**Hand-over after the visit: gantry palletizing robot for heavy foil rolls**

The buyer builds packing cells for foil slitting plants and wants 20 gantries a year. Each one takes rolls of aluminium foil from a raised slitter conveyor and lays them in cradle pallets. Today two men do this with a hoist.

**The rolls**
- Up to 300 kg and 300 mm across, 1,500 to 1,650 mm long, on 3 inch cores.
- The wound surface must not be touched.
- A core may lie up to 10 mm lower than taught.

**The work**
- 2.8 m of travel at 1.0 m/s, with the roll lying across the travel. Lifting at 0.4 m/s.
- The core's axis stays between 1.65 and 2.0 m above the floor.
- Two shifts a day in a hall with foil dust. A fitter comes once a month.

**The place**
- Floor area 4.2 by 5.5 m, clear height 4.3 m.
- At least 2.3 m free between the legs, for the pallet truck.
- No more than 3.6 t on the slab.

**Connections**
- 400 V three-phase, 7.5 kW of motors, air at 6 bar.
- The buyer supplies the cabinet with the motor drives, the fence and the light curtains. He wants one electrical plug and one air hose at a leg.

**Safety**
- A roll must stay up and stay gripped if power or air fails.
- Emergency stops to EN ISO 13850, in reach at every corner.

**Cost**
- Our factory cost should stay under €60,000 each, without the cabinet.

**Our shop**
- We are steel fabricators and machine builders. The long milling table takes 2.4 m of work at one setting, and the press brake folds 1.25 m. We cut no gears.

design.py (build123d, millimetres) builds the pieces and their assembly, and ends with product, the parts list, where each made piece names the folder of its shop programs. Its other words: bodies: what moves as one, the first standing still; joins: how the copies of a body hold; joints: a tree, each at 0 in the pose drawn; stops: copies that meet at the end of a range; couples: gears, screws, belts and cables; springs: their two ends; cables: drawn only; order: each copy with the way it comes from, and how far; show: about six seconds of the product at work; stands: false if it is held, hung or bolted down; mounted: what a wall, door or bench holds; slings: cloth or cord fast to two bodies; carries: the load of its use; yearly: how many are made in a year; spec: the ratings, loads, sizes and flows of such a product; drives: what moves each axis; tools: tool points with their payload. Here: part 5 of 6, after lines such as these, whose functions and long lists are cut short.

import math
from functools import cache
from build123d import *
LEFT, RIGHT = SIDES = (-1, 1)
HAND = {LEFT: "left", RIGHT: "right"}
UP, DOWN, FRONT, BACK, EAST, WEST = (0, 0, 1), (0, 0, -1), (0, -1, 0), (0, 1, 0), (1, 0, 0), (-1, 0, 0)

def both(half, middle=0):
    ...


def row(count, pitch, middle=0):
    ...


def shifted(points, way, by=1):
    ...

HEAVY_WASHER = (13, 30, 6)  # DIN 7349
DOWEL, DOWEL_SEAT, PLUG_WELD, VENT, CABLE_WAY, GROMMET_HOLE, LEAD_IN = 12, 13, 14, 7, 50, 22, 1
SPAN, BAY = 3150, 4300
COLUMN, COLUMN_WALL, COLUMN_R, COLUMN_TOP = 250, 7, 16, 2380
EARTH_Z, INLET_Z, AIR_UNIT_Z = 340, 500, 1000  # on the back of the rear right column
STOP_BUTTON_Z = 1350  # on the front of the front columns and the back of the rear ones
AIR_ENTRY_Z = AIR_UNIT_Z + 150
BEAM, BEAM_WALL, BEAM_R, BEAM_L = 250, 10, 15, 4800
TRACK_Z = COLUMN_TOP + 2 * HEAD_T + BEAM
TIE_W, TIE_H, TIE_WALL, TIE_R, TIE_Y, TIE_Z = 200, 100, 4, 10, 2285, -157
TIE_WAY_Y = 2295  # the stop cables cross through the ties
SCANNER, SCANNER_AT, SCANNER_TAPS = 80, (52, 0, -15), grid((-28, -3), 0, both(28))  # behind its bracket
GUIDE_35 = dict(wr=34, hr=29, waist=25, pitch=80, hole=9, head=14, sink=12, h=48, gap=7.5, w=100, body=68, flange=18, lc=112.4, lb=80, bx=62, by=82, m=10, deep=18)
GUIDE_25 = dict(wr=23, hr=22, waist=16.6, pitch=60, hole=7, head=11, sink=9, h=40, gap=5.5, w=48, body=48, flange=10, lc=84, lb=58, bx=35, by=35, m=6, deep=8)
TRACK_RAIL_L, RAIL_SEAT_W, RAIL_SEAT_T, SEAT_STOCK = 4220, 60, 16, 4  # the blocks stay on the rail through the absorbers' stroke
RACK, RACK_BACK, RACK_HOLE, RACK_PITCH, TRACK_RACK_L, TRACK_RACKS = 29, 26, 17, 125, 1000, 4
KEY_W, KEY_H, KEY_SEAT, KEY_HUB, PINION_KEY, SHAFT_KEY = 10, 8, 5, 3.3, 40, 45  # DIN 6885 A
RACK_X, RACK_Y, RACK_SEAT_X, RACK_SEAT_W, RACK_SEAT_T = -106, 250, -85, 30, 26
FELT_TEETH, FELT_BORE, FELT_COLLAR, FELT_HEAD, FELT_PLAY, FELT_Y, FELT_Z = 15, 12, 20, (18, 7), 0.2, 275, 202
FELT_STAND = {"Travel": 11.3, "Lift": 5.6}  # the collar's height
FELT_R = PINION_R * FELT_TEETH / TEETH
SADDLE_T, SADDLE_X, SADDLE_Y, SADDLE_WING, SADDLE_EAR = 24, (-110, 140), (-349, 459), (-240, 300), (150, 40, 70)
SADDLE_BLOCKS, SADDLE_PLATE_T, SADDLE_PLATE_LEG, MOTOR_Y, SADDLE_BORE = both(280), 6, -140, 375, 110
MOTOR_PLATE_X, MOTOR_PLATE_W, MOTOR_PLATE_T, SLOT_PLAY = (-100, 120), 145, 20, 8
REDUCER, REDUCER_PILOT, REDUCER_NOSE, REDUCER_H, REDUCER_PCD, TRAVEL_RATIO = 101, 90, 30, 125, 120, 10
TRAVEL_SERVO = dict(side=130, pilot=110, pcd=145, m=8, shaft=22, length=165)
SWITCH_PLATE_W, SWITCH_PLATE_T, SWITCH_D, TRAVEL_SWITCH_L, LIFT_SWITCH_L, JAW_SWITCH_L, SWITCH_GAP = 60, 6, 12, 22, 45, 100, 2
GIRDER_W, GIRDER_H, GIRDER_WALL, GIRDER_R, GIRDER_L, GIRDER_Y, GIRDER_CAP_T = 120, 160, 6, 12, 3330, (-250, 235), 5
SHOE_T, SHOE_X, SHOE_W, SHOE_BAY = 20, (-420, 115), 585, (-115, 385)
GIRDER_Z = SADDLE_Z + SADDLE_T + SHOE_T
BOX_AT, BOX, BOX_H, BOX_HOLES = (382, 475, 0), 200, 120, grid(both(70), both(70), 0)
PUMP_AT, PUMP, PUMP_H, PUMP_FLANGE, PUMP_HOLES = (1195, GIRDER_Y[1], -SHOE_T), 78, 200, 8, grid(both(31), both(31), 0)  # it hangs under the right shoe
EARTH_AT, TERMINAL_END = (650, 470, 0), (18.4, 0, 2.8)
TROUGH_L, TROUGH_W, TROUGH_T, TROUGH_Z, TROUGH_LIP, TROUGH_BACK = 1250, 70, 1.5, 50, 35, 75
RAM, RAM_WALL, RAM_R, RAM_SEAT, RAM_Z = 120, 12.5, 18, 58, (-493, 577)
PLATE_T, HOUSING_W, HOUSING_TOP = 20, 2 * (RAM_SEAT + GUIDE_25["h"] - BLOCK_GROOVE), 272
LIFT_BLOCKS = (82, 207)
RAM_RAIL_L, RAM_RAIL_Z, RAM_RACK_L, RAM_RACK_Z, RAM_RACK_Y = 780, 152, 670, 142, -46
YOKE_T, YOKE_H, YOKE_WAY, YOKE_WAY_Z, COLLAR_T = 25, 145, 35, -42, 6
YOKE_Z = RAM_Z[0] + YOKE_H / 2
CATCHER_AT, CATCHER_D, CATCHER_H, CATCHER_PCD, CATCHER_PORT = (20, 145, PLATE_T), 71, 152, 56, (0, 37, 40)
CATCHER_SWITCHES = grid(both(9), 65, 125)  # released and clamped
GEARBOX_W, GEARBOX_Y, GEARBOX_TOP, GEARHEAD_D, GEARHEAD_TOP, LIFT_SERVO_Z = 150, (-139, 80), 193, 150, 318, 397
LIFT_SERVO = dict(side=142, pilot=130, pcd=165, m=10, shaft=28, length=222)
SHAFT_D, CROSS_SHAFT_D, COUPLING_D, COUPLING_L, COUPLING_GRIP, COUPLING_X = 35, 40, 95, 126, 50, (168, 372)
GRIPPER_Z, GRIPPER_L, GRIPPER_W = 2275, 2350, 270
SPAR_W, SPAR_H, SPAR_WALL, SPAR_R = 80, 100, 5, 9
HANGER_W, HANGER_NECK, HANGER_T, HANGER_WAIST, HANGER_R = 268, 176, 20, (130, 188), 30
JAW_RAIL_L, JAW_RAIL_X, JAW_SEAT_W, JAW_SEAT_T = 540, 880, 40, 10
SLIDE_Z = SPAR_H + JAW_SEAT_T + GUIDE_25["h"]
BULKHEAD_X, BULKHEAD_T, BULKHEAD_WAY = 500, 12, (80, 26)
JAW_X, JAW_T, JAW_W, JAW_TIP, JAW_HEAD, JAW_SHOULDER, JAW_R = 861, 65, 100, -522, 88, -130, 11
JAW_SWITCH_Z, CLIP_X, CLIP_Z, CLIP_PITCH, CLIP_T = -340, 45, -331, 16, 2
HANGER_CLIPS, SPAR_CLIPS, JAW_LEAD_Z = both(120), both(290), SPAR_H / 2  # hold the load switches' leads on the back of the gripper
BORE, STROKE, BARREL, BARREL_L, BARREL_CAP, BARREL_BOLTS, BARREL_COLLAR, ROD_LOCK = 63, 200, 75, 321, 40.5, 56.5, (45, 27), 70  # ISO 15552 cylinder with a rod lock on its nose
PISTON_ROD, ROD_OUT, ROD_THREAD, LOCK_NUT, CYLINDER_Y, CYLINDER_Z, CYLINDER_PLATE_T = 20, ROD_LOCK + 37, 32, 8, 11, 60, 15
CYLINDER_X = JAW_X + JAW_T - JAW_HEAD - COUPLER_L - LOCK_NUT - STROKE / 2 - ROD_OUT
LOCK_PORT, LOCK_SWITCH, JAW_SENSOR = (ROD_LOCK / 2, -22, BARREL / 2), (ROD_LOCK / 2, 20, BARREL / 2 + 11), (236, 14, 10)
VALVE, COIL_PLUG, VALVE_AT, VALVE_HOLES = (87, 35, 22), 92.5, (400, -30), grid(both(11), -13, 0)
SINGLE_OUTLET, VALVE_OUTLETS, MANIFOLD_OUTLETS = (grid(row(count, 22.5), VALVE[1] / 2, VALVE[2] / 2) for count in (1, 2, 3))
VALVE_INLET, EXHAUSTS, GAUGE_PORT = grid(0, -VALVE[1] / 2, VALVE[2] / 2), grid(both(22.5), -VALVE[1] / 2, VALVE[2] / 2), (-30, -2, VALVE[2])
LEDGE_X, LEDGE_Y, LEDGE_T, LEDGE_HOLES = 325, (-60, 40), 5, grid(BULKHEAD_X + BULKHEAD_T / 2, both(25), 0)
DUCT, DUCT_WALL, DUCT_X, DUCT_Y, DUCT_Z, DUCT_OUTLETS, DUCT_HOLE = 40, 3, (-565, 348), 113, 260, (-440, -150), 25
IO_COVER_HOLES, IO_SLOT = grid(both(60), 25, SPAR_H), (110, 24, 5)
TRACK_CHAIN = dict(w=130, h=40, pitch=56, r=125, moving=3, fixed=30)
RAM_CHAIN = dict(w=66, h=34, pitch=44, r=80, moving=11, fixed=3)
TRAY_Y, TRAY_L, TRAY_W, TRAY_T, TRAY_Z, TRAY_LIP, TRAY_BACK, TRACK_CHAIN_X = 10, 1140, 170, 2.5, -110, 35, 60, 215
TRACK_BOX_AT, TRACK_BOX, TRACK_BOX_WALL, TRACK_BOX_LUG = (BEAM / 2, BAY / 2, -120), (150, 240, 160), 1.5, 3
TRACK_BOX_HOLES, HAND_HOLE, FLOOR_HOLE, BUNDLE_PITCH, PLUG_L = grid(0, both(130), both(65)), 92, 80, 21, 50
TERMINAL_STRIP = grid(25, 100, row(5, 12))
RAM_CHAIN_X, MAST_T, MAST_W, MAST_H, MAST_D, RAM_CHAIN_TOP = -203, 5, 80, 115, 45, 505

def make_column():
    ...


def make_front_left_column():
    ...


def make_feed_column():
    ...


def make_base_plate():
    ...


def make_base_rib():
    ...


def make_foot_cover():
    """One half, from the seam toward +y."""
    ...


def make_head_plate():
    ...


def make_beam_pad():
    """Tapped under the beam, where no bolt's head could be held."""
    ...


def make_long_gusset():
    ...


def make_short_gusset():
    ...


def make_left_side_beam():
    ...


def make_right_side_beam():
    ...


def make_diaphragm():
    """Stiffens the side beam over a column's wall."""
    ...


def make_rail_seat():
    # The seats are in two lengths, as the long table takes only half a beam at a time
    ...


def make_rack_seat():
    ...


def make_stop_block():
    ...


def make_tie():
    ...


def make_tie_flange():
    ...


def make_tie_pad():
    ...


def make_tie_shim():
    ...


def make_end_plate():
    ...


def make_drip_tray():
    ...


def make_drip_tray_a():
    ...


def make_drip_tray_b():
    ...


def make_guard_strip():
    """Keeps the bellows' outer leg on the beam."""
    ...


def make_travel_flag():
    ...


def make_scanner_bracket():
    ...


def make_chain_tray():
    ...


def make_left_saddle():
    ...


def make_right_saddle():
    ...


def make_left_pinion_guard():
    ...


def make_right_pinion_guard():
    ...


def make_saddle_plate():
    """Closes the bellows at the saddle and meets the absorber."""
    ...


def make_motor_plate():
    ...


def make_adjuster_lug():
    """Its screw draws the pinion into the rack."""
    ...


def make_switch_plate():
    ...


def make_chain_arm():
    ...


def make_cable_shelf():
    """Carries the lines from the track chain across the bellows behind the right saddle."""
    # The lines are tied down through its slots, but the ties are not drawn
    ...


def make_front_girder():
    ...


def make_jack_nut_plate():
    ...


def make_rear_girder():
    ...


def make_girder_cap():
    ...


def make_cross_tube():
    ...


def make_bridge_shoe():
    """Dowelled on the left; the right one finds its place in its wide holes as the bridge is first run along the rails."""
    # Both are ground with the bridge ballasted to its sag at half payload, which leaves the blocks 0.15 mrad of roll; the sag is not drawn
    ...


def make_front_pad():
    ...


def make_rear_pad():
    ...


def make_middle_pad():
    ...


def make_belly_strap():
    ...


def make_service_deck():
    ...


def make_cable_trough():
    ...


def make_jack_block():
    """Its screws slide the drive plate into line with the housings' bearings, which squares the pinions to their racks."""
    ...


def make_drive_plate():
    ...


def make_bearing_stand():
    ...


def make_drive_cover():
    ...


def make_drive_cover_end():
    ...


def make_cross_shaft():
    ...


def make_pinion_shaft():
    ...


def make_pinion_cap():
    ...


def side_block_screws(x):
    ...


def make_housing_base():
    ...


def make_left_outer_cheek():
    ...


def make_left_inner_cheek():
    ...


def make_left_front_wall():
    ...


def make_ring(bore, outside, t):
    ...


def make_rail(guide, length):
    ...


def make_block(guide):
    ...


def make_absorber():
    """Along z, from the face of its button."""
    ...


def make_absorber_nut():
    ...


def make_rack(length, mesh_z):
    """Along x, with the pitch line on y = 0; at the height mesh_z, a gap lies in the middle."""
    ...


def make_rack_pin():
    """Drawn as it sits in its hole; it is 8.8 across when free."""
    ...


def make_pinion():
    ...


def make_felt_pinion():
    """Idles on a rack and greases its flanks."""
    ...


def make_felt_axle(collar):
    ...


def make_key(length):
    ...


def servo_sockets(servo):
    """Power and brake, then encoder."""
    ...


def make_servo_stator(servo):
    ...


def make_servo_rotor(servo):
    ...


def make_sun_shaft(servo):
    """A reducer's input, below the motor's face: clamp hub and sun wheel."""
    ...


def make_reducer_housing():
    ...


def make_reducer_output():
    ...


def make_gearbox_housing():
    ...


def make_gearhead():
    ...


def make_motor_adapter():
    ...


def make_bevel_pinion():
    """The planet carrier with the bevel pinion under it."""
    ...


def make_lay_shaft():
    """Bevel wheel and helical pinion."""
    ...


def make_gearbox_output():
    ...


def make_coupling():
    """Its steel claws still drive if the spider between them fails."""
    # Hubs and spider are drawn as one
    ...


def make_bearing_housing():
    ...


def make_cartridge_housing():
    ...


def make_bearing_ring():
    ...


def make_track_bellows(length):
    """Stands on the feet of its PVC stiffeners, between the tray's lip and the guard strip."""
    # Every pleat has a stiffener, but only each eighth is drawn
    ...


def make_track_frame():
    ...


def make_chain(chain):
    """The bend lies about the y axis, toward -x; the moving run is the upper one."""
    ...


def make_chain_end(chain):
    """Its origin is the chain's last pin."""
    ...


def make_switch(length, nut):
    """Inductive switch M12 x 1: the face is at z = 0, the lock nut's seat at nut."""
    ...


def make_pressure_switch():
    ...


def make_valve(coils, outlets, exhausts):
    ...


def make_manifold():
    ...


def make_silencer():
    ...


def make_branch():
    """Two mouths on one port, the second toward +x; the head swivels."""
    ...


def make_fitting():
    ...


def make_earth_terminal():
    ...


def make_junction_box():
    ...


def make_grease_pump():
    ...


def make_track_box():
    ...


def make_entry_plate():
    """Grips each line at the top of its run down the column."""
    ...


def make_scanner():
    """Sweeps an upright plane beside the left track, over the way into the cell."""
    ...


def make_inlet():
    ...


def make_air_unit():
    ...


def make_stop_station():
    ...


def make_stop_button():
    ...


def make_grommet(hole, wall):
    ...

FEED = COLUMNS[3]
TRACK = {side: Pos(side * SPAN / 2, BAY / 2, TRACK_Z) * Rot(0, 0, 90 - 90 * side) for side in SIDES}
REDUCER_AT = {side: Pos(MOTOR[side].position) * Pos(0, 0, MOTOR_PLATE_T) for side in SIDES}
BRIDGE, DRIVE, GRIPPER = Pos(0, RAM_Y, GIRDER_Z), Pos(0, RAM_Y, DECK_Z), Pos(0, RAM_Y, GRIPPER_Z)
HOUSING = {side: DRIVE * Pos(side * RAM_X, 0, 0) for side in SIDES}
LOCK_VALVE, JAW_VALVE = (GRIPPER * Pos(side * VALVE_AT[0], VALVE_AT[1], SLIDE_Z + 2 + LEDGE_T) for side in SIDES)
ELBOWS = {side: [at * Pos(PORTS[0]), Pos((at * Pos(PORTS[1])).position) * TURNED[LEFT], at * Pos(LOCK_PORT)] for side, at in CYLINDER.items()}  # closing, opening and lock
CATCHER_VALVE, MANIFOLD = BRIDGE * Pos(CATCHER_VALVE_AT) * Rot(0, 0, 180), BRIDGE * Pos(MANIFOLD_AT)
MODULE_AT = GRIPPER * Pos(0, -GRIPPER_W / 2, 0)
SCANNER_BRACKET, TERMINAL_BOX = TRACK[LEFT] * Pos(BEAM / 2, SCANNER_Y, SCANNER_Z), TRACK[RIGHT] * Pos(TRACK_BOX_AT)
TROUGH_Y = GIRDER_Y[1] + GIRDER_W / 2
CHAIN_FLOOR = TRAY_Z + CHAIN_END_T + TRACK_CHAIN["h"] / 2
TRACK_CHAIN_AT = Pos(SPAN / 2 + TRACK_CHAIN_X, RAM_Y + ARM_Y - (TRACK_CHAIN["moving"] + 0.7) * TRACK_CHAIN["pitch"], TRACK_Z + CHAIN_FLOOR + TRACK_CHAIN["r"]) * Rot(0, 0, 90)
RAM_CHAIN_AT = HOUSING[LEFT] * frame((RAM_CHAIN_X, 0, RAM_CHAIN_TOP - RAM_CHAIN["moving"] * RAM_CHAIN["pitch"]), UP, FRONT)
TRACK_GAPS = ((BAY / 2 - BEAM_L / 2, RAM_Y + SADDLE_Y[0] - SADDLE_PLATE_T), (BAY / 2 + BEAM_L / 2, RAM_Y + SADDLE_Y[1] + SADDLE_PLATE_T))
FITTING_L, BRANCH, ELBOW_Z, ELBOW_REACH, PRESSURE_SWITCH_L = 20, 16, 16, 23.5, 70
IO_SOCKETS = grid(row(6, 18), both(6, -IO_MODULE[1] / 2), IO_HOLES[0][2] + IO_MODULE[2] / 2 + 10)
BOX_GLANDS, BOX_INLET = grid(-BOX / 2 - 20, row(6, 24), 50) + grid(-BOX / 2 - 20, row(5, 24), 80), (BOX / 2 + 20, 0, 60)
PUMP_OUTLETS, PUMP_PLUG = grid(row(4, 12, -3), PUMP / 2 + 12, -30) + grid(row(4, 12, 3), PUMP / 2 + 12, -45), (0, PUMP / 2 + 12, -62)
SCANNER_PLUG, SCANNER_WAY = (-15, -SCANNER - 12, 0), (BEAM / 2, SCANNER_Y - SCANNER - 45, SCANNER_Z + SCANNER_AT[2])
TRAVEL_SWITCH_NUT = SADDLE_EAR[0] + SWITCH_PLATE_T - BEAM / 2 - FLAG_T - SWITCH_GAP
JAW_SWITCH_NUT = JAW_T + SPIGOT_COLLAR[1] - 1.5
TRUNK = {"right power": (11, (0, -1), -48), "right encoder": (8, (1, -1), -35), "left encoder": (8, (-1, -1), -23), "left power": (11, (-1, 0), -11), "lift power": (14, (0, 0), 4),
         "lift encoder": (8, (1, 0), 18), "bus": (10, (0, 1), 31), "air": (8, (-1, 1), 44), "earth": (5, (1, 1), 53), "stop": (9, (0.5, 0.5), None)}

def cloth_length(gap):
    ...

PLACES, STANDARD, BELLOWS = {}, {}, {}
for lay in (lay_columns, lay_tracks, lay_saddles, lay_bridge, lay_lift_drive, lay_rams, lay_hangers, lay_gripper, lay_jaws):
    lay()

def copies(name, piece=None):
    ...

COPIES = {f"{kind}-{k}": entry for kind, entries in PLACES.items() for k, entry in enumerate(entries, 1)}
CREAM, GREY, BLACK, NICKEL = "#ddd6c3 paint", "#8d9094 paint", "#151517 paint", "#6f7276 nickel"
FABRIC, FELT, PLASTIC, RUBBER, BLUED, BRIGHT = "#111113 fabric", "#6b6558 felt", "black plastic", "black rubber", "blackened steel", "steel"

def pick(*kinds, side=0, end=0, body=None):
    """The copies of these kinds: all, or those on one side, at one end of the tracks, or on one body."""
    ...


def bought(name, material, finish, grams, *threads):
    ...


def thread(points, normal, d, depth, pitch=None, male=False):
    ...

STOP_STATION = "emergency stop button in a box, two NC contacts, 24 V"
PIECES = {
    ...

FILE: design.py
    "Safety scanner": bought("safety laser scanner, 275 degrees, 4 m, two safe outputs, 24 V 5 W", "aluminium", GREY, 670, thread(SCANNER_TAPS, BACK, 4, 9)),
    "Base connector": bought("modular heavy-duty connector size 32B, coded, with earth contact, 500 V 40 A", "aluminium", GREY, 480),
    "Earth terminal": bought("crimp ring terminal M6, 6 mm2", "copper", "tin", 2),
    "Stop station": bought(STOP_STATION, "PC", "yellow plastic", 139),
    "Stop button": bought(STOP_STATION, "PC", "red plastic", 36),
    **dict.fromkeys(("Hose grommet", "Beam grommet"), bought(f"rubber grommet {GROMMET_HOLE}", "rubber", RUBBER, 2)),
    "Duct grommet": bought(f"rubber grommet {DUCT_HOLE}", "rubber", RUBBER, 2),
    "Cable grommet": bought(f"rubber grommet {CABLE_WAY}", "rubber", RUBBER, 6),
    "Slot grommet": bought(f"oblong rubber grommet {IO_SLOT[0]} x {IO_SLOT[1]}", "rubber", RUBBER, 3),
}


# ---------------------------------------------------------------- joins

def joined(how, these, those):
    return [[a, b, how] for a in these for b in those]


def paired(how, these, those):
    return [[a, b, how] for a, b in zip(these, those)]


def list_joins():
    """Welds are MAG fillets, plug welds at the nut plates and TIG on the drive covers; weldments are stress relieved and straightened before their seats are milled, ground, drilled and painted."""
    joins, girders, spars = [], pick("Front girder", "Rear girder"), pick("Front spar", "Rear spar")
    for side in SIDES:
        half = lambda *kinds, end=0: pick(*kinds, side=side, end=end)
        for end in SIDES:
            column = half("Column", "Front left column", "Feed column", end=end)
            joins += joined("weld", half("Base plate", "Head plate", end=end), column)
            joins += joined("weld", half("Base rib", end=end), column + half("Base plate", end=end))
            joins += joined("weld", half("Short gusset", "Long gusset", end=end), column + half("Head plate", end=end))
            joins += joined("press", half("Head dowel", end=end), half("Head plate", end=end))  # m6 in H7, a light drive fit in a blind hole
            joins += joined("press", half("Stop pin", end=end), half("Stop block", end=end))
        joins += joined("weld", half("Diaphragm", "Beam pad", "Tie pad", "Rail seat", "Rack seat"), half("Left side beam", "Right side beam"))
        joins += joined("weld", pick("Tie flange", end=side), pick("Tie", end=side))
        joins += joined("weld", half("Cross tube", "Bridge shoe"), girders) + paired("weld", half("Girder cap"), girders) + paired("weld", half("Front pad", "Rear pad"), girders)
        joins += joined("press", half("Shoe dowel"), half("Left saddle")) + joined("press", half("Cheek dowel"), half("Housing base"))  # m6 in H7, a light drive fit
        joins += paired("press", half("Housing dowel"), half("Front pad", "Rear pad"))
        joins += joined("weld", half("Jack nut plate"), girders[:1]) + paired("weld", half("Hanger nut plate"), spars[::-1])
        joins += paired("weld", half("Jaw rail seat")[::side], spars)
        joins += joined("weld", half("Drive cover end"), half("Drive cover"))
        joins += joined("press", half("Rod bush"), half("Jaw"))
        joins += joined("clamp", half("Jaw sensor"), half("Jaw cylinder"))
        joins += joined("clamp", half("Coupling"), half("Cross shaft")) + paired("clamp", half("Coupling"), half("Gearbox output", "Pinion shaft"))
    joins += paired("weld", pick("Middle pad"), girders) + paired("weld", pick("Belly strap", "Service deck"), girders)
    joins += joined("weld", pick("Middle rung", "Rung", "Spar end", "Bulkhead", "Cylinder plate"), spars)
    for k in range(2):
        joins += paired("press", pick("Track rack pin", "Ram rack pin")[k::2], pick("Track rack", "Ram rack"))
    joins += paired("clamp", pick("Reducer input", "Gearhead input"), pick("Travel rotor", "Lift rotor"))
    joins += paired("press", pick("Jaw pinion axle"), pick("Rack guide")) + paired("snap", pick("Entry plate"), pick("Right side beam"))
    return joins + [[cloth, end, "glue"] for cloth, ends in BELLOWS.items() for end in ends]


# ---------------------------------------------------------------- order of assembly

def listed(vector):
    return [round(v, 3) + 0 for v in Vector(vector)]


def first(names):
    return [{"put": names}]


def bring(names, way, travel):
    return [{"put": names, "from": list(way), "travel": travel}]


def steer(names, *path):
    return [{"put": names, "path": [listed(move) for move in path]}]


def fit(names, travel=130, way=UP):
    """Each copy comes in along an axis of its own; those that come the same way share a step."""
    steps = {}
    for name in names:
        place = COPIES[name][1]
        steps.setdefault(tuple(listed((place * Pos(way)).position - place.position)), []).append(name)
    return [step for direction, alike in steps.items() for step in bring(alike, direction, travel)]


def one_by_one(names, travel):
    return [step for name in names for step in fit([name], travel)]


def bench(name, steps, *path):
    """Built aside, and brought in as one."""
    return [{"group": name, "steps": steps}] + (steer([f"@{name}"], *path) if path else first([f"@{name}"]))


def from_the_ends(kind, travel):
    """Pushed into a tube along x, each from its own side."""
    return [step for side in SIDES for step in bring(pick(kind, side=side), (side, 0, 0), travel)]


def with_frames(cloths):
    return [name for cloth in cloths for name in (cloth, *BELLOWS[cloth])]


def raise_column(side, end):
    here = lambda *kinds: pick(*kinds, side=side, end=end)
    weldment = (first(here("Base plate")) + fit(here("Column", "Front left column", "Feed column")) + fit(here("Base rib"), way=EAST) + fit(here("Head plate"))
                + fit(here("Short gusset", "Long gusset"), way=EAST))
    return bench(f"{'front' if end < 0 else 'rear'} {HAND[side]} column", weldment, (0, 0, 100))


def raise_beam(side):
    half = lambda *kinds: pick(*kinds, side=side)
    tube = first(half("Left side beam", "Right side beam")) + fit(half("Diaphragm")[::2], 420, BACK) + fit(half("Diaphragm")[1::2], 180, BACK)
    seats = fit(half("Beam pad"), way=DOWN) + fit(half("Tie pad"), way=WEST) + one_by_one(half("Rail seat", "Rack seat"), 130)
    return bench(f"{HAND[side]} beam", tube + seats + fit(half("Beam grommet")), (0, 0, 100))


def build_frame():
    """Props, which are not drawn, hold the columns until beams and ties are bolted on and the anchors are then drilled in, through the base plates."""
    steps = [step for side in SIDES for end in SIDES for step in raise_column(side, end)]
    steps += fit(pick("Levelling screw"), 300) + fit(pick("Head dowel"))
    steps += raise_beam(LEFT) + raise_beam(RIGHT) + fit(pick("Head bolt", "Head stud"), 350)
    for kind in ("Head washer", "Head nut"):
        middle = [name for name in pick(kind) if math.isclose(abs(COPIES[name][1].position.X), SPAN / 2)]
        steps += fit(middle, 300) + fit([name for name in pick(kind) if name not in middle], 300)
    steps += fit(pick("Tie shim"), way=WEST)
    for end, name in zip(SIDES, ("front tie", "rear tie")):
        steps += bench(name, first(pick("Tie", end=end)) + fit(pick("Tie flange", end=end), way=EAST), (0, 0, 300))
    steps += fit(pick("Tie screw")) + fit(pick("Anchor"), 300) + fit(pick("Anchor washer"), 300) + fit(pick("Anchor nut"), 300)
    steps += fit(pick("Track rail") + pick("Track rack")[::2]) + fit(pick("Track rack")[1::2]) + fit(pick("Track rail screw", "Track rack screw", "Track rack pin"))
    steps += bring(pick("Track block"), FRONT, 1200) + fit(pick("Stop block")) + fit(pick("Stop screw", "Stop pin"))
    steps += bring(pick("Absorber nut")[::2], UP, 130) + fit(pick("Shock absorber"), 350) + fit(pick("Absorber nut")[1::2], 200)
    steps += fit(pick("Drip tray", "Drip tray A", "Drip tray B"), way=WEST) + fit(pick("Guard strip", "Scanner bracket", "Chain tray"), way=EAST) + fit(pick("Travel flag"))
    steps += fit(pick("Drip tray screw", "Guard strip screw", "Bracket screw", "Flag screw", body="frame")) + steer(pick("Entry plate"), (0, 0, 125), (250, 0, 0))
    steps += fit(pick("Track box", "Safety scanner"), way=EAST) + fit(pick("Track box screw", "Scanner screw"), 180)
    steps += fit(pick("Base connector", "Air unit", "Hose grommet")) + fit(pick("Stop station", "Stop button")) + fit(pick("Fitting screw"))
    steps += one_by_one(pick("Earth terminal", "Earth screw", body="frame"), 130)
    return steps + fit(pick("Foot cover"), 350, BACK) + fit(pick("Foot cover screw"))

def fit_pinion(kind, side, body):
    here = lambda *kinds: pick(*kinds, side=side, body=body)
    return fit(here("Pinion key")) + fit(here(kind), way=DOWN) + fit(here("Pinion cap")) + fit(here("Pinion screw"))


def build_bridge():
    steps = fit(pick("Left saddle", "Right saddle")) + fit(pick("Saddle screw", "Shoe dowel")) + fit(pick("Saddle plate"), 200) + fit(pick("Saddle plate screw"), 100)
    steps += fit(pick("Switch plate"), way=EAST) + fit(pick("Switch plate screw", "Travel switch"))
    for cloth in pick("Front track bellows", "Rear track bellows"):
        steps += bring(with_frames([cloth]), UP, 200)
    steps += bring(pick("End plate", end=-1), FRONT, 50) + bring(pick("End plate", end=1), BACK, 50) + fit(pick("Cable shelf"))
    steps += fit(pick("End plate screw", "End frame screw", "Saddle frame screw", "Cable shelf screw"))
    weldment = first(pick("Front girder")) + from_the_ends("Jack nut plate", 1200)
    weldment += bring(pick("Cross tube"), BACK, 50) + bring(pick("Rear girder"), BACK, 50) + fit(pick("Girder cap"), way=EAST)
    weldment += bring(pick("Bridge shoe", "Belly strap", "Service deck"), DOWN, 50) + bring(pick("Front pad", "Rear pad", "Middle pad"), UP, 50)
    steps += bench("bridge frame", weldment, (0, 0, 200)) + fit(pick("Shoe washer"), 250) + fit(pick("Shoe screw"), 250)
    for side in SIDES:
        half = lambda *kinds: pick(*kinds, side=side)
        drive = first(half("Travel reducer", "Reducer output", "Reducer input")) + fit(half("Motor plate"), way=DOWN) + fit(half("Reducer screw"))
        drive += fit_pinion("Travel pinion", side, f"{HAND[side]} pinion") + fit(half("Travel servo", "Travel rotor")) + fit(half("Travel servo screw"), 250)
        steps += bench(f"{HAND[side]} travel drive", drive, (-side * SLOT_PLAY, 0, 0), (0, 0, 300))
        guard = first(half("Left pinion guard", "Right pinion guard")) + fit(half("Travel felt axle", "Travel felt pinion")) + fit(half("Travel felt screw"))
        steps += bench(f"{HAND[side]} felt guard", guard, (-side * 150, 0, 0))
    steps += fit(pick("Motor plate washer"), 350) + fit(pick("Motor plate screw"), 380) + fit(pick("Adjuster lug"), 350) + fit(pick("Lug screw", "Adjuster screw"), 350)
    steps += fit(pick("Pinion guard screw")) + fit(pick("Grease pump"), way=DOWN) + fit(pick("Pump screw"), 250)
    steps += bring(pick("Track chain", "Track chain end"), UP, 400) + fit(pick("Chain arm")) + fit(pick("Chain arm screw", "Arm chain screw", "Tray chain screw"))
    steps += bring(pick("Cable trough"), BACK, 350) + fit(pick("Trough screw"), 350) + fit(pick("Junction box", "Catcher valve", "Air manifold"), 250)
    return steps + fit(pick("Deck screw", "Valve screw", "Air fitting", "Air branch", "Silencer", "Pressure switch", body="bridge"), 90) + one_by_one(pick("Earth terminal", "Earth screw", body="bridge"), 250)


def build_lift_drive():
    steps = first(pick("Drive plate")) + bring(pick("Gearbox", "Gearhead", "Motor adapter", "Gearhead input", "Bevel pinion", "Lay shaft", "Gearbox output"), UP, 50) + fit(pick("Gearbox screw"))
    for side in SIDES:
        half, out = lambda *kinds: pick(*kinds, side=side), (side, 0, 0)
        keys, couplings = half("Shaft key"), half("Coupling")
        steps += fit(keys[:1]) + bring(couplings[:1], out, 520)
        steps += bench(f"{HAND[side]} cross shaft", first(half("Cross shaft")) + fit(keys[1:3]), (side * 460, 0, 0)) + bring(couplings[1:], out, 320)
    steps += fit(pick("Lift servo", "Lift rotor")) + fit(pick("Lift servo screw"), 300)
    return (bench("lift drive", steps, (0, 0, 200)) + fit(pick("Drive plate washer")) + fit(pick("Drive plate screw")) + bring(pick("Jack block"), FRONT, 50)
            + fit(pick("Jack block screw", "Jack nut")) + fit(pick("Jack screw")))


def build_ram(side):
    hand, out = HAND[side].title(), (side, 0, 0)
    half = lambda *kinds, body=None: pick(*kinds, side=side, body=body)
    blocks, screws, at_side = half("Lift block"), half("Lift block screw"), len(side_block_screws(0))
    steps = first(half(f"{hand} ram")) + fit(half("Ram rail", "Ram rack", "Lift flag")) + fit(half("Ram rail screw", "Ram rack screw", "Ram rack pin", "Flag screw", body="rams"))
    steps += bring(blocks[::2], UP, 560) + bring(blocks[1::2], UP, 440)
    inward, grubs = (-side, 0, 0), half("Bearing set screw")
    drive = first(half(f"{hand} inner cheek")) + bring(half("Cheek bearing", "Cheek bearing ring"), inward, 50) + fit(half("Cheek bearing bolt"))
    drive += bench(f"{HAND[side]} pinion shaft", first(half("Pinion shaft")) + fit_pinion("Lift pinion", side, "lift shaft"), (side * 330, 0, 0)) + fit(grubs[2:], 180)
    drive += bring(half("Lift felt axle", "Lift felt pinion"), out, 60) + fit(half("Lift felt screw"), 300) + bring(half(f"{hand} front wall"), out, 80)
    steps += bench(f"{HAND[side]} pinion side", drive, (0, -250, 0)) + bring(half("Rear wall"), BACK, 50) + bring(half(f"{hand} outer cheek"), out, 50)
    steps += fit(screws[:at_side] + half("Wall screw", "Lift switch"), 300) + bring(half("Block shim"), UP, 560) + fit(screws[at_side:], 300)
    base = first(half("Housing base")) + fit(half("Stop post"), way=DOWN) + fit(half("Post screw", "Upper buffer", "Cheek dowel", "Safety catcher")) + fit(half("Catcher screw", "Catcher fitting"))
    steps += bench(f"{HAND[side]} housing base", base, (0, 0, -550)) + fit(half("Cheek foot screw"))
    lid = first(half("Housing lid")) + fit(half("Lower buffer")) + fit(with_frames(half("Upper ram bellows"))) + fit(half("Lid frame screw"))
    cap = first(half("Ram cap")) + fit(half("Striker"), way=DOWN) + fit(half("Striker screw"))
    steps += bench(f"{HAND[side]} housing lid", lid, (0, 0, 350)) + fit(half("Lid screw")) + bench(f"{HAND[side]} ram cap", cap, (0, 0, 130)) + fit(half("Ram cap screw", "Cap frame screw"))
    steps += bring(with_frames(half("Lower ram bellows")), DOWN, 520) + fit(half("Flange screw"), 520)
    collar = first(half("Ram collar")) + fit(half("Yoke"), way=DOWN) + fit(half("Collar screw"))
    steps += bench(f"{HAND[side]} collar", collar, (0, 0, -180)) + fit(half("Yoke screw", "Collar frame screw"), 180)
    stand = first(half("Bearing stand")) + bring(half("Flanged bearing", "Bearing ring"), inward, 50) + fit(half("Stand bearing bolt"))
    steps += bench(f"{HAND[side]} bearing stand", stand, (-side * 140, 0, 0)) + fit(grubs[:2] + half("Shaft key")[3:])
    return bench(f"{HAND[side]} ram unit", steps, (side * (COUPLING_GRIP + 5), 0, 0), (0, 0, 1200))


def close_lift():
    """All keys lie in one line, so the rams stand level within what the hangers' holes take up."""
    steps = fit(pick("Housing dowel")) + fit(pick("Housing screw", "Stand screw"))
    for side in SIDES:
        steps += bench(f"{HAND[side]} drive cover", first(pick("Drive cover", side=side)) + bring(pick("Drive cover end", side=side), DOWN, 250), (0, 0, 250))
    steps += fit(pick("Drive cover screw"), 250)
    steps += fit(pick("Chain mast", "Cable grommet", body="rams")) + bring(pick("Chain stay"), BACK, 200) + fit(pick("Mast screw", "Stay screw"), 200)
    return steps + bring(pick("Ram chain", "Ram chain end"), DOWN, 800) + fit(pick("Ram chain screw"))


def build_jaw_drive():
    steps = []
    for side in SIDES:
        half = lambda *kinds: pick(*kinds, side=side)
        steps += steer(half("Jaw cylinder", "Piston rod"), (-side * 320, 0, 0), (0, 0, 150)) + steer(half("Jaw sensor"), (0, 0, 8), (-side * 40, 0, 0), (0, 0, 100))
        steps += fit(half("Cylinder screw", "Air elbow", "Lock elbow", "Rod nut"), 100) + fit(half("Rod coupler"), way=DOWN)
    steps += fit(pick("Rack guide"), 150) + fit(pick("Jaw pinion axle"), 150) + fit(pick("Jaw pinion"), 150)
    for hand in HAND.values():
        steps += bench(f"{hand} jaw rack", first(pick("Jaw rack", body=f"{hand} jaw")) + fit(pick("Rack stud", body=f"{hand} jaw")), (0, 0, 150))
    return steps + fit(pick("Rack guide cover")) + fit(pick("Rack guide screw")) + fit(pick("Draw rod"), GRIPPER_L / 2)


def fit_clips(body):
    return fit(pick("Cable clip", body=body)) + fit(pick("Cable clip screw", body=body))


def build_jaw(side):
    half = lambda *kinds: pick(*kinds, side=side)
    steps = []
    for block in half("Jaw block")[::-1]:
        steps += steer([block], (side * (JAW_RAIL_X - JAW_RAIL_L / 2 - 48) - COPIES[block][1].position.X, 0, 0), (0, 0, 60))
    jaw = first(half("Jaw")) + fit(half("Rod bush"), way=DOWN) + fit(half("Spigot")) + fit(half("Spigot screw", "Load switch", "Pad rod"), 180)
    jaw += fit(half("Pad spring"), way=DOWN) + fit(half("Jaw pad"), way=WEST)  # the rods are turned into the pad from behind
    jaw += fit_clips(f"{HAND[side]} jaw")
    steps += bench(f"{HAND[side]} jaw unit", jaw, (side * 30, 0, 0), (0, 0, -200)) + fit(half("Draw rod screw"), 380)  # the coupler is turned into the jaw
    for k, cloth in enumerate(half("Inner jaw bellows", "Outer jaw bellows")):
        cover = first(with_frames([cloth])) + bring(half("Slide plate")[k:k + 1], UP, 100) + fit(half("Slide frame screw")[2 * k:2 * k + 2])
        steps += bench(f"{HAND[side]} jaw cover {k + 1}", cover, (0, 0, 100))
    return steps + fit(half("Jaw slide")) + fit(half("Jaw screw", "Slide screw", "Slide plate screw", "Beam frame screw"))


def build_gripper():
    weldment = first(pick("Front spar")) + bring(pick("Middle rung", "Rung", "Cylinder plate"), BACK, 50) + bring(pick("Rear spar"), BACK, 50)
    weldment += from_the_ends("Hanger nut plate", 550) + fit(pick("Bulkhead", "Jaw rail seat")) + fit(pick("Spar end"), way=EAST)
    steps = bench("gripper frame", weldment) + fit(pick("Jaw rail")) + fit(pick("Jaw rail screw")) + build_jaw_drive() + build_jaw(LEFT) + build_jaw(RIGHT)
    steps += bring(pick("Valve ledge"), UP, 50) + fit(pick("Ledge screw")) + fit(pick("Jaw valve", "Lock valve"))
    steps += fit(pick("Valve screw", "Air fitting", "Air branch", "Silencer", body="rams"), 180)
    duct = first(pick("Duct")) + fit(pick("Duct post"), way=DOWN) + fit(pick("Duct screw")) + fit(pick("Duct nut", "Duct grommet"), 180)
    steps += bench("duct", duct, (0, 0, 100)) + fit(pick("Duct post screw"), 220)
    steps += bring(pick("Field module"), FRONT, 50) + fit(pick("Module screw")) + bring(pick("Module cover"), FRONT, 100) + fit(pick("Module cover screw", "Slot grommet"))
    hangers = bring(pick("Front hanger"), FRONT, 130)
    for side in SIDES:
        half = lambda *kinds: pick(*kinds, side=side)
        rear = first(half("Rear hanger")) + bring(half("Rod anchor"), BACK, 50) + fit(half("Rod anchor screw")) + fit(half("Catcher coupler")) + fit(half("Catcher rod"))
        hangers += bench(f"{HAND[side]} rear hanger", rear, (0, 0, -950))  # with air on the catcher
    hangers += fit(pick("Neck screw"))
    return hangers + bench("gripper", steps, (0, 0, -350)) + fit(pick("Hanger screw")) + fit_clips("rams")


# ---------------------------------------------------------------- lines

CABLE, EARTH, HOSE, GREASE = RUBBER, "green plastic", PLASTIC, "white plastic"
BEND = 4  # bend radius, in diameters
CHAIN_TOP = TRACK_CHAIN_AT.position.Z + TRACK_CHAIN["r"] - GIRDER_Z
IN_TROUGH = TROUGH_Z + 10
JAW_LOOPS = {LEFT: [(845, 56, -268), (790, 56, -242), (740, 56, -210), (710, 56, -170), (706, 56, -130), (730, 56, -100), (775, 56, -88)],
             RIGHT: [(817, 60, -293), (702, 60, -220), (660, 57, -223), (666, 54, -276), (720, 52, -262), (775, 52, -225), (812, 54, -175), (835, 60, -105)]}


def via(body, datum, *points):
    return [(body, (datum * Pos(p)).position) for p in points]


def on_bridge(*points):
    return via("bridge", BRIDGE, *points)


def on_gripper(*points):
    return via("rams", GRIPPER, *points)


def seen_from(datum, place, point):
    return (datum.inverse() * place * Pos(point)).position


def line(d, finish, corners):
    """A cable or hose from corner to corner, with every corner rounded."""
    points = [p for _, p in corners]
    ways = [(b - a).normalized() for a, b in zip(points, points[1:])]
    through = [(corners[0][0], points[0], ways[0])]
    for (body, p), before, after in zip(corners[1:], ways, ways[1:]):
        reach = BEND * d * math.tan(math.radians(before.get_angle(after)) / 2)
        through += [(body, p - before * reach, before), (body, p + after * reach, after)] if reach > 1 else [(body, p, after)]
    through.append((corners[-1][0], points[-1], ways[-1]))
    return {"d": d, "finish": finish, "through": [[body, listed(p), listed(way)] for body, p, way in through]}


def in_chain(at, chain, bodies, lane):
    """From the fixed end, round the bend, to the moving end."""
    r, pitch, corner = chain["r"], chain["pitch"], chain["r"] / math.cos(math.pi / 12)
    bend = [(-corner * math.sin(a), lane, -corner * math.cos(a)) for a in row(6, math.pi / 6, math.pi / 2)]
    return via(bodies[0], at, ((chain["fixed"] + 1) * pitch, lane, -r)) + via(bodies[1], at, *bend) + via(bodies[2], at, (chain["moving"] * pitch, lane, r))


def up_the_column(name, start=None):
    """From the base connector through the entry plate, to the height of the hand hole."""
    a, b = (k * BUNDLE_PITCH for k in TRUNK[name][1])
    return via("frame", FEED, *(start or [(a, COLUMN / 2, INLET_Z + b), (a, b, INLET_Z + b)])) + via("frame", TERMINAL_BOX, (a - BEAM / 2, b, -a))


def trunk(name, finish, onward, start=None):
    """Two lines that meet at a socket of the track box: one that stays in the column, and one that leads through the track chain and onward."""
    (d, (a, b), lane), (deep, length, _) = TRUNK[name], TRACK_BOX
    x, z, tray_end = deep / 2 + 2 * b * BUNDLE_PITCH, -2 * a * BUNDLE_PITCH, TRAY_Y + 1.5 * TRAY_L
    fixed = up_the_column(name, start) + via("frame", TERMINAL_BOX, (x, 0.7 * b * BUNDLE_PITCH, z), (x, TRACK_BOX_WALL - length / 2, z))
    plugged = via("frame", TERMINAL_BOX, (x, -length / 2 - PLUG_L, z), (x, -length / 2 - PLUG_L - 35, z))
    plugged += via("frame", TRACK[RIGHT], *[(TRACK_CHAIN_X + lane, y, high) for y, high in ((tray_end + 30, TRAY_Z + d / 2), (tray_end - TRAY_L + 60, TRAY_Z + d / 2), (tray_end - TRAY_L - 120, CHAIN_FLOOR))])
    plugged += in_chain(TRACK_CHAIN_AT, TRACK_CHAIN, ("frame", "frame", "bridge"), -lane) + on_bridge((SPAN / 2 + TRACK_CHAIN_X + lane, 560 + lane, CHAIN_TOP))
    return [line(d, finish, fixed), line(d, finish, plugged + onward)]


def into_trough(lane, y):
    """From behind the right travel drive into the trough's end."""
    return on_bridge((TROUGH_L + 60, 560 + lane, CHAIN_TOP), (TROUGH_L + 60, TROUGH_Y + y, IN_TROUGH))


def out_of_trough(y, to, aside=0):
    """Straight up out of the trough, and level from there to a point of the bridge."""
    return on_bridge((to.X + aside, TROUGH_Y + y, IN_TROUGH), (to.X + aside, TROUGH_Y + y, to.Z), to)


def over_lip(y, x, z, behind=400):
    """Out of the trough, over its lip, and down to a height above the service deck."""
    return on_bridge((x, TROUGH_Y + y, IN_TROUGH), (x, TROUGH_Y + y, 145), (x, behind, 145), (x, behind, z))


def mouth(datum, valve, port, upper=False):
    """upper: the second mouth of a branch."""
    return seen_from(datum, valve, Vector(port) + Vector(0, math.copysign(FITTING_L, port[1]), BRANCH * upper))


def servo_lines():
    lines = []
    for motor, at, servo, y in (("left", REDUCER_AT[LEFT] * Pos(0, 0, REDUCER_H), TRAVEL_SERVO, 10), ("right", REDUCER_AT[RIGHT] * Pos(0, 0, REDUCER_H), TRAVEL_SERVO, None),
                                ("lift", DRIVE * Pos(0, 0, LIFT_SERVO_Z), LIFT_SERVO, 33)):
        for k, (name, socket) in enumerate(zip((f"{motor} power", f"{motor} encoder"), servo_sockets(servo))):
            plug, lane = seen_from(BRIDGE, at, socket), TRUNK[name][2]
            behind = on_bridge((plug.X, 560 + lane, CHAIN_TOP), (plug.X, 560 + lane, plug.Z), plug)
            if y is None:
                way = behind
            elif servo is LIFT_SERVO:
                way = into_trough(lane, y + 11 * k) + out_of_trough(y + 11 * k, plug + Vector(0, 22, 0), 160) + on_bridge(plug)
            else:
                way = into_trough(lane, y + 11 * k)
                way += [(body, Vector(-p.X, p.Y, p.Z)) for body, p in reversed(way)] + behind
            lines += trunk(name, CABLE, way)
    return lines


def to_gripper(y, lane):
    """From the trough through the ram chain, down the left ram and into the duct."""
    x, top = RAM_CHAIN_X + lane, RAM_Z[1] + 63
    entry = RAM_CHAIN_TOP - (RAM_CHAIN["moving"] - RAM_CHAIN["fixed"] - 2) * RAM_CHAIN["pitch"]
    return (out_of_trough(y, seen_from(BRIDGE, HOUSING[LEFT], (x, RAM_CHAIN["r"], entry)), 80) + in_chain(RAM_CHAIN_AT, RAM_CHAIN, ("bridge", "rams", "rams"), -lane)
            + via("rams", HOUSING[LEFT], (x, -RAM_CHAIN["r"], top - 66), (x, lane, top - 66), (x, lane, top), (0, lane, top), (0, lane, YOKE_Z + YOKE_WAY_Z), (130 - lane, lane, YOKE_Z + YOKE_WAY_Z))
            + on_gripper((DUCT_X[0] - 45 - lane, DUCT_Y + lane, DUCT_Z + 24)))


def into_housing(side, y, x, z, *onward):
    """From the trough past the catcher, through the window in a housing's rear wall, and across behind the ram to x."""
    return out_of_trough(y, seen_from(BRIDGE, HOUSING[side], (-30, 140, z))) + via("bridge", HOUSING[side], (-30, 81, z), (x, 81, z), *[(x, *p) for p in onward])


def air_lines():
    inlet, outlets = mouth(BRIDGE, MANIFOLD, VALVE_INLET[0]), [mouth(BRIDGE, MANIFOLD, p) for p in MANIFOLD_OUTLETS]
    out, (x, y) = COLUMN / 2 + 34, (k * BUNDLE_PITCH for k in TRUNK["air"][1])
    start = [(44, out, AIR_UNIT_Z), (85, out, AIR_UNIT_Z), (85, out + 10, AIR_ENTRY_Z), (0, out + 10, AIR_ENTRY_Z), (0, 90, AIR_ENTRY_Z), (x, y, AIR_ENTRY_Z)]
    lines = trunk("air", HOSE, into_trough(TRUNK["air"][2], 63) + over_lip(45, inlet.X, inlet.Z, 420) + on_bridge(inlet), start)
    valve = mouth(BRIDGE, CATCHER_VALVE, VALVE_INLET[0])
    lines.append(line(6, HOSE, on_bridge(outlets[0], (outlets[0].X, 595, valve.Z), (valve.X, 595, valve.Z), valve)))
    for side, feed, on_ledge, drop in zip(SIDES, outlets[1:], (LOCK_VALVE, JAW_VALVE), (DUCT_OUTLETS[0], VALVE_AT[0])):
        a, b, lane, behind = mouth(BRIDGE, CATCHER_VALVE, SINGLE_OUTLET[0], side == RIGHT), mouth(GRIPPER, on_ledge, VALVE_INLET[0]), side * 7.5, 418 + 8 * side
        catcher = mouth(BRIDGE, HOUSING[side] * Pos(CATCHER_AT), CATCHER_PORT)
        lines.append(line(6, HOSE, on_bridge(a, (a.X, behind, a.Z)) + over_lip(60, a.X + lane, a.Z, behind)[-2::-1] + out_of_trough(60, catcher)))
        supply = on_bridge(feed, (feed.X, 595, feed.Z), (feed.X, 595, 115), (feed.X, TROUGH_Y + 54 + side * 3, 115), (feed.X, TROUGH_Y + 54 + side * 3, IN_TROUGH))
        lines.append(line(6, HOSE, supply + to_gripper(54 + side * 3, lane) + on_gripper((drop, DUCT_Y + lane, DUCT_Z + 24), (drop, DUCT_Y + lane, 120), (b.X, -95, 120), (b.X, -95, b.Z), b)))
    return lines


def jaw_hoses():
    """Closing, opening and lock: from the lower mouth of each branch to the cylinder under it, and from the upper mouth across to the other one."""
    lines, level = [], CYLINDER_Z + BARREL / 2 + ELBOW_Z
    for k, (valve, near, port, lane) in enumerate(((JAW_VALVE, RIGHT, VALVE_OUTLETS[1], 48), (JAW_VALVE, RIGHT, VALVE_OUTLETS[0], 40), (LOCK_VALVE, LEFT, SINGLE_OUTLET[0], 32))):
        for side in SIDES:
            a, high = mouth(GRIPPER, valve, port, side != near), level + 14 + 7 * k
            end, lead, far = (seen_from(GRIPPER, ELBOWS[side][k], (-ELBOW_REACH - run, 0, ELBOW_Z)) for run in (0, 110 if k == 2 else 50, 200))
            way = [(a.X, 64, a.Z), (a.X, 64, level)] if side == near else [(a.X, 84, a.Z), (a.X, 84, level + 14), (a.X - near * 50, lane, high), (far.X, lane, high)]
            lines.append(line(6, HOSE, on_gripper(a, *way, lead, end)))
    return lines


def grease_lines(side):
    """From the pump to a track block, the track's felt pinion, a lift block and the ram's felt pinion."""
    # The branches from these blocks to their neighbours are not drawn, and the jaws' blocks are greased by hand
    drops = [on_bridge(p) + over_lip(y, p[0], p[2])[::-1] for y, p in zip((64, 58, 64, 58), shifted(PUMP_OUTLETS, PUMP_AT)[::-side])]
    low, collar, gap = -SHOE_T - SADDLE_T - 4.5, FELT_COLLAR / 2, -side * (HOUSING_W / 2 - 2.8)
    under_saddle = lambda lane, x, y, to: on_bridge((side * x, TROUGH_Y + lane, IN_TROUGH), (side * x, TROUGH_Y + lane, low), (side * x, y, low), (side * (SPAN / 2 + to), y, low))
    ways = [under_saddle(64, TROUGH_L + 25, SADDLE_BLOCKS[1] - 48, 1 - GUIDE_35["body"] / 2),
            under_saddle(58, TROUGH_L + 40, FELT_Y, RACK_X - FELT_R - FELT_HEAD[0] / 2),
            into_housing(side, 64, side * 89, LIFT_BLOCKS[0], (GUIDE_25["w"] / 2, LIFT_BLOCKS[0])),
            into_housing(side, 58, gap, 140, (0, FELT_Z), (RAM_RACK_Y - FELT_R + collar, FELT_Z))]
    return [line(4, GREASE, drop + way) for drop, way in zip(drops, ways)]


def earth_leads():
    """From the connector's earth contact to the column, and through the track chain to the bridge."""
    (length, _, high), (x, y, _), lane, back = TERMINAL_END, EARTH_AT, TRUNK["earth"][2], COLUMN / 2
    on_top = on_bridge((TROUGH_L + 60, 560 + lane, CHAIN_TOP), (TROUGH_L + 60, TROUGH_Y + 21, IN_TROUGH + 9), (x, TROUGH_Y + 21, IN_TROUGH + 9))
    return [line(5, EARTH, via("frame", FEED, (0, back + 14, INLET_Z - 48), (0, back + 14, INLET_Z - 75), (0, back + high, EARTH_Z + 45), (0, back + high, EARTH_Z + length))),
            *trunk("earth", EARTH, on_top + over_lip(21, x, high)[1:] + on_bridge((x, y - length, high)))]


def stop_leads():
    """The feed column's button goes straight to the connector; the other three and the scanner go through beams and ties to the track box, and one cable from there."""
    beam = lambda side, x, y, z=0: via("frame", Pos(side * SPAN / 2, BAY / 2, TRACK_Z + TIE_Z), (x, y, z))
    button = lambda side, end, z=0: via("frame", Pos(side * SPAN / 2, (1 + end) * BAY / 2, STOP_BUTTON_Z), (0, end * COLUMN / 2, 0), (0, 0, 0)) + beam(side, 0, end * BAY / 2, z)
    tie = lambda end, a, b, z=0: beam(LEFT, a, end * TIE_WAY_Y, z) + beam(RIGHT, b, end * TIE_WAY_Y, z)
    terminal = lambda k, x: via("frame", TERMINAL_BOX, (x - BEAM / 2, 36, TERMINAL_STRIP[k][2]), (TERMINAL_STRIP[k][0], 36, TERMINAL_STRIP[k][2]), TERMINAL_STRIP[k])
    plug, (_, way_y, way_z) = seen_from(TRACK[LEFT], SCANNER_BRACKET * Pos(SCANNER_AT), SCANNER_PLUG), SCANNER_WAY
    scanner = via("frame", TRACK[LEFT], plug, (plug.X, way_y, way_z), (40, way_y, way_z)) + beam(LEFT, -40, 200 - way_y, -4)
    ways = [via("frame", FEED, (0, COLUMN / 2, STOP_BUTTON_Z), (0, 80, STOP_BUTTON_Z), (25, 80, AIR_UNIT_Z), (10, 80, INLET_Z + 34), (10, COLUMN / 2, INLET_Z + 34)),
            button(LEFT, -1) + tie(-1, 0, -50) + terminal(4, -50),
            button(RIGHT, -1) + terminal(3, -40),
            button(LEFT, 1, 4) + tie(1, 0, -50, 4) + terminal(2, -50),
            scanner + tie(1, -40, -40, -4) + terminal(0, -40)]
    return [line(6, CABLE, way) for way in ways] + [line(TRUNK["stop"][0], CABLE, up_the_column("stop") + terminal(1, 90))]


def bridge_leads():
    inlet, glands = Vector(BOX_AT) + Vector(BOX_INLET), [Vector(p) for p in shifted(BOX_GLANDS, BOX_AT)]
    leave = lambda k: on_bridge(glands[k]) + over_lip(50, glands[k].X - 35 - 7 * k, glands[k].Z, glands[k].Y)[::-1]
    lines = trunk("bus", CABLE, into_trough(TRUNK["bus"][2], 53) + over_lip(53, inlet.X + 45, inlet.Z, inlet.Y) + on_bridge(inlet))
    tail = seen_from(BRIDGE, PLACES["Travel switch"][0][1], (0, 0, TRAVEL_SWITCH_L))
    lines.append(line(4, CABLE, leave(0) + on_bridge((-TROUGH_L, TROUGH_Y + 8, IN_TROUGH), (-GIRDER_L / 2 - 20, TROUGH_Y + 8, 20), (tail.X + 10, 150, -12), (tail.X + 10, 60, tail.Z), (tail.X - 16, 25, tail.Z), (tail.X - 16, 0, tail.Z), tail)))
    for k, (_, place) in enumerate(PLACES["Lift switch"], 1):
        lines.append(line(4, CABLE, leave(k) + out_of_trough(50, seen_from(BRIDGE, place, (0, 0, LIFT_SWITCH_L)))))
    socket, drop = seen_from(GRIPPER, MODULE_AT, IO_SOCKETS[5]), DUCT_OUTLETS[1]
    lines.append(line(8, CABLE, leave(3) + to_gripper(45, 0) + on_gripper((drop, DUCT_Y, DUCT_Z + 24), (drop, DUCT_Y, 215), (drop - 45, 100, 125), (socket.X, socket.Y, 135), socket)))
    coil = seen_from(BRIDGE, CATCHER_VALVE, (COIL_PLUG, 0, VALVE[2] / 2))
    lines.append(line(4, CABLE, on_bridge(glands[4], (coil.X - 25, glands[4].Y, glands[4].Z), (coil.X - 25, coil.Y, coil.Z), coil)))
    pump = Vector(PUMP_AT) + Vector(PUMP_PLUG)
    lines.append(line(5, CABLE, leave(5) + over_lip(50, pump.X, pump.Z, 410) + on_bridge(pump)))
    for k, switch in enumerate((seen_from(BRIDGE, at * Pos(CATCHER_AT), p) for at in HOUSING.values() for p in CATCHER_SWITCHES), 6):
        lines.append(line(4, CABLE, leave(k) + out_of_trough(50, switch)))
    (x, y, z), gauge = glands[10], seen_from(BRIDGE, MANIFOLD * Pos(GAUGE_PORT), (0, 0, PRESSURE_SWITCH_L))
    return lines + [line(4, CABLE, on_bridge((x, y, z), (x - 22, y, z), (x - 22, y, BOX_H + 10), (gauge.X, gauge.Y, BOX_H + 10), gauge))]


def gripper_leads(side):
    """Valve coils, position sensor, lock switch and load switch, each to its socket on the field module."""
    sockets = [seen_from(GRIPPER, MODULE_AT, (-side * x, y, z)) for x, y, z in IO_SOCKETS[:5]]
    half = lambda *points: on_gripper(*[(side * x, y, z) for x, y, z in points])
    lying, (valve_x, valve_y), coil_z = SPAR_H + 10, VALVE_AT, SLIDE_Z + 2 + LEDGE_T + VALVE[2] / 2
    plug = lambda k: on_gripper((sockets[k].X, -90 + 8 * k, lying), (sockets[k].X, sockets[k].Y, lying + 3), sockets[k])
    inner, outer = both(COIL_PLUG, valve_x)
    sensor_x, sensor_y, sensor_z = CYLINDER_X - (BARREL_L + STROKE) / 2, side * CYLINDER_Y - JAW_SENSOR[1] / 2, SPAR_H + 2
    lock_x, lock_y, lock_z = Vector(LOCK_SWITCH) + Vector(CYLINDER_X, CYLINDER_Y, CYLINDER_Z)
    tail, behind = JAW_X + JAW_T - JAW_SWITCH_NUT + JAW_SWITCH_L, JAW_W / 2 + 3
    loop = [(tail, 0, JAW_SWITCH_Z), (tail + 26, 0, JAW_SWITCH_Z), (tail + 26, behind, CLIP_Z), (JAW_X + CLIP_X - 25, behind, CLIP_Z), *JAW_LOOPS[side], (915, 68, -84)]
    on_spar, on_hanger = (GRIPPER_W / 2 + t + 3 for t in (0, HANGER_T))
    clipped = half((930, on_hanger, -25), (930, on_hanger, JAW_LEAD_Z), (610, on_hanger, JAW_LEAD_Z), (560, on_spar, JAW_LEAD_Z), (250, on_spar, JAW_LEAD_Z), (250, 140, lying), (200, -58, lying))
    leads = [line(4, CABLE, half((outer, valve_y, coil_z), (outer + 20, valve_y, coil_z), (outer + 20, -110, coil_z - 8), (outer - 30, -110, coil_z - 8), (outer - 60, -110, lying)) + plug(0)),
             line(4, CABLE, half((inner, valve_y, coil_z), (inner - 20, valve_y, coil_z), (inner - 60, -82, lying)) + plug(1)),
             line(3, CABLE, half((sensor_x, sensor_y, sensor_z), (sensor_x, -74, sensor_z), (sensor_x - 40, -74, lying)) + plug(2)),
             line(3, CABLE, half((lock_x, side * lock_y, lock_z), (BULKHEAD_X - 50, side * lock_y, lock_z), (BULKHEAD_X - 60, -66, lock_z)) + plug(3)),
             line(6, CABLE, via(f"{HAND[side]} jaw", GRIPPER, *[(side * x, y, z) for x, y, z in loop]) + clipped + plug(4))]
    return leads if side == RIGHT else leads[1:]  # the lock valve has one coil


if __name__ == "__main__":
    assembly = Compound(children=[
        *copies("Column", make_column()),  # Column
        *copies("Front left column", make_front_left_column()),  # Front left column
        *copies("Base plate", make_base_plate()),  # Base plate
        *copies("Base rib", make_base_rib()),  # Base rib
        *copies("Head plate", make_head_plate()),  # Head plate
        *copies("Beam pad", make_beam_pad()),  # Beam pad
        *copies("Short gusset", make_short_gusset()),  # Short gusset
        *copies("Long gusset", make_long_gusset()),  # Long gusset
        *copies("Foot cover", make_foot_cover()),  # Foot cover
        *copies("Feed column", make_feed_column()),  # Feed column
        *copies("Base connector", make_inlet()),  # Base connector
        *copies("Air unit", make_air_unit()),  # Air unit
        *copies("Stop station", make_stop_station()),  # Stop station
        *copies("Stop button", make_stop_button()),  # Stop button
        *copies("Hose grommet", make_grommet(GROMMET_HOLE, COLUMN_WALL)),  # Hose grommet
        *copies("Earth terminal", make_earth_terminal()),  # Earth terminal
        *copies("Left side beam", make_left_side_beam()),  # Left side beam
        *copies("Rail seat", make_rail_seat()),  # Rail seat
        *copies("Rack seat", make_rack_seat()),  # Rack seat
        *copies("Track rail", make_rail(GUIDE_35, TRACK_RAIL_L)),  # Track rail
        *copies("Track rack", make_rack(TRACK_RACK_L, RACK / 2)),  # Track rack
        *copies("Track rack pin", make_rack_pin()),  # Track rack pin
        *copies("Diaphragm", make_diaphragm()),  # Diaphragm
        *copies("Stop block", make_stop_block()),  # Stop block
        *copies("Shock absorber", make_absorber()),  # Shock absorber
        *copies("Absorber nut", make_absorber_nut()),  # Absorber nut
        *copies("Stop pin", make_rack_pin()),  # Stop pin
        *copies("Tie flange", make_tie_flange()),  # Tie flange
        *copies("Tie shim", make_tie_shim()),  # Tie shim
        *copies("Tie pad", make_tie_pad()),  # Tie pad
        *copies("Beam grommet", make_grommet(GROMMET_HOLE, BEAM_WALL)),  # Beam grommet
        *copies("End plate", make_end_plate()),  # End plate
        *copies("Guard strip", make_guard_strip()),  # Guard strip

        *copies("Drip tray B", make_drip_tray_b()),  # Drip tray B
        *copies("Drip tray", make_drip_tray()),  # Drip tray
        *copies("Drip tray A", make_drip_tray_a()),  # Drip tray A
        *copies("Front track bellows", make_track_bellows(cloth_length(TRACK_GAPS[0]))),  # Front track bellows
        *copies("Track bellows frame", make_track_frame()),  # Track bellows frame
        *copies("Rear track bellows", make_track_bellows(cloth_length(TRACK_GAPS[1]))),  # Rear track bellows
        *copies("Right side beam", make_right_side_beam()),  # Right side beam
        *copies("Tie", make_tie()),  # Tie
        *copies("Travel flag", make_travel_flag()),  # Travel flag
        *copies("Scanner bracket", make_scanner_bracket()),  # Scanner bracket
        *copies("Safety scanner", make_scanner()),  # Safety scanner
        *copies("Entry plate", make_entry_plate()),  # Entry plate
        *copies("Track box", make_track_box()),  # Track box
        *copies("Chain tray", make_chain_tray()),  # Chain tray
        *copies("Cable grommet", make_grommet(CABLE_WAY, BEAM_WALL)),  # Cable grommet
        *copies("Track chain", make_chain(TRACK_CHAIN)),  # Track chain
        *copies("Track chain end", make_chain_end(TRACK_CHAIN)),  # Track chain end
        *copies("Left saddle", make_left_saddle()),  # Left saddle
        *copies("Track block", make_block(GUIDE_35)),  # Track block
        *copies("Saddle plate", make_saddle_plate()),  # Saddle plate
        *copies("Motor plate", make_motor_plate()),  # Motor plate
        *copies("Adjuster lug", make_adjuster_lug()),  # Adjuster lug
        *copies("Travel reducer", make_reducer_housing()),  # Travel reducer
        *copies("Reducer output", make_reducer_output()),  # Reducer output
        *copies("Travel pinion", make_pinion()),  # Travel pinion
        *copies("Pinion key", make_key(PINION_KEY)),  # Pinion key
        *copies("Pinion cap", make_pinion_cap()),  # Pinion cap
        *copies("Travel felt pinion", make_felt_pinion()),  # Travel felt pinion
        *copies("Travel felt axle", make_felt_axle(FELT_STAND["Travel"])),  # Travel felt axle
        *copies("Left pinion guard", make_left_pinion_guard()),  # Left pinion guard
        *copies("Reducer input", make_sun_shaft(TRAVEL_SERVO)),  # Reducer input
        *copies("Travel servo", make_servo_stator(TRAVEL_SERVO)),  # Travel servo
        *copies("Travel rotor", make_servo_rotor(TRAVEL_SERVO)),  # Travel rotor
        *copies("Right saddle", make_right_saddle()),  # Right saddle
        *copies("Right pinion guard", make_right_pinion_guard()),  # Right pinion guard
        *copies("Switch plate", make_switch_plate()),  # Switch plate
        *copies("Travel switch", make_switch(TRAVEL_SWITCH_L, TRAVEL_SWITCH_NUT)),  # Travel switch
        *copies("Chain arm", make_chain_arm()),  # Chain arm
        *copies("Cable shelf", make_cable_shelf()),  # Cable shelf
        *copies("Front girder", make_front_girder()),  # Front girder
        *copies("Girder cap", make_girder_cap()),  # Girder cap
        *copies("Rear girder", make_rear_girder()),  # Rear girder
        *copies("Cross tube", make_cross_tube()),  # Cross tube
        *copies("Bridge shoe", make_bridge_shoe()),  # Bridge shoe
        *copies("Shoe washer", make_ring(*HEAVY_WASHER)),  # Shoe washer
        *copies("Front pad", make_front_pad()),  # Front pad
        *copies("Rear pad", make_rear_pad()),  # Rear pad
        *copies("Jack block", make_jack_block()),  # Jack block
        *copies("Jack nut plate", make_jack_nut_plate()),  # Jack nut plate
        *copies("Middle pad", make_middle_pad()),  # Middle pad
        *copies("Belly strap", make_belly_strap()),  # Belly strap
        *copies("Service deck", make_service_deck()),  # Service deck
        *copies("Junction box", make_junction_box()),  # Junction box
        *copies("Grease pump", make_grease_pump()),  # Grease pump
        *copies("Catcher valve", make_valve([RIGHT], SINGLE_OUTLET, EXHAUSTS[1:])),  # Catcher valve
        *copies("Air branch", make_branch()),  # Air branch
        *copies("Silencer", make_silencer()),  # Silencer
        *copies("Air fitting", make_fitting()),  # Air fitting
        *copies("Air manifold", make_manifold()),  # Air manifold
        *copies("Pressure switch", make_pressure_switch()),  # Pressure switch
        *copies("Cable trough", make_cable_trough()),  # Cable trough
        *copies("Drive plate", make_drive_plate()),  # Drive plate
        *copies("Gearbox", make_gearbox_housing()),  # Gearbox
        *copies("Gearhead", make_gearhead()),  # Gearhead
        *copies("Motor adapter", make_motor_adapter()),  # Motor adapter
        *copies("Lift servo", make_servo_stator(LIFT_SERVO)),  # Lift servo
        *copies("Lift rotor", make_servo_rotor(LIFT_SERVO)),  # Lift rotor
        *copies("Gearhead input", make_sun_shaft(LIFT_SERVO)),  # Gearhead input
        *copies("Bevel pinion", make_bevel_pinion()),  # Bevel pinion
        *copies("Lay shaft", make_lay_shaft()),  # Lay shaft
        *copies("Gearbox output", make_gearbox_output()),  # Gearbox output
        *copies("Coupling", make_coupling()),  # Coupling
        *copies("Shaft key", make_key(SHAFT_KEY)),  # Shaft key
        *copies("Cross shaft", make_cross_shaft()),  # Cross shaft
        *copies("Pinion shaft", make_pinion_shaft()),  # Pinion shaft
        *copies("Lift pinion", make_pinion()),  # Lift pinion
        *copies("Bearing stand", make_bearing_stand()),  # Bearing stand
        *copies("Flanged bearing", make_bearing_housing()),  # Flanged bearing
        *copies("Bearing ring", make_bearing_ring()),  # Bearing ring
        *copies("Cheek bearing", make_cartridge_housing()),  # Cheek bearing
        *copies("Cheek bearing ring", make_bearing_ring()),  # Cheek bearing ring
        *copies("Drive cover", make_drive_cover()),  # Drive cover
        *copies("Drive cover end", make_drive_cover_end()),  # Drive cover end
        *copies("Housing base", make_housing_base()),  # Housing base
        *copies("Left outer cheek", make_left_outer_cheek()),  # Left outer cheek
        *copies("Left inner cheek", make_left_inner_cheek()),  # Left inner cheek
        *copies("Left front wall", make_left_front_wall()),  # Left front wall
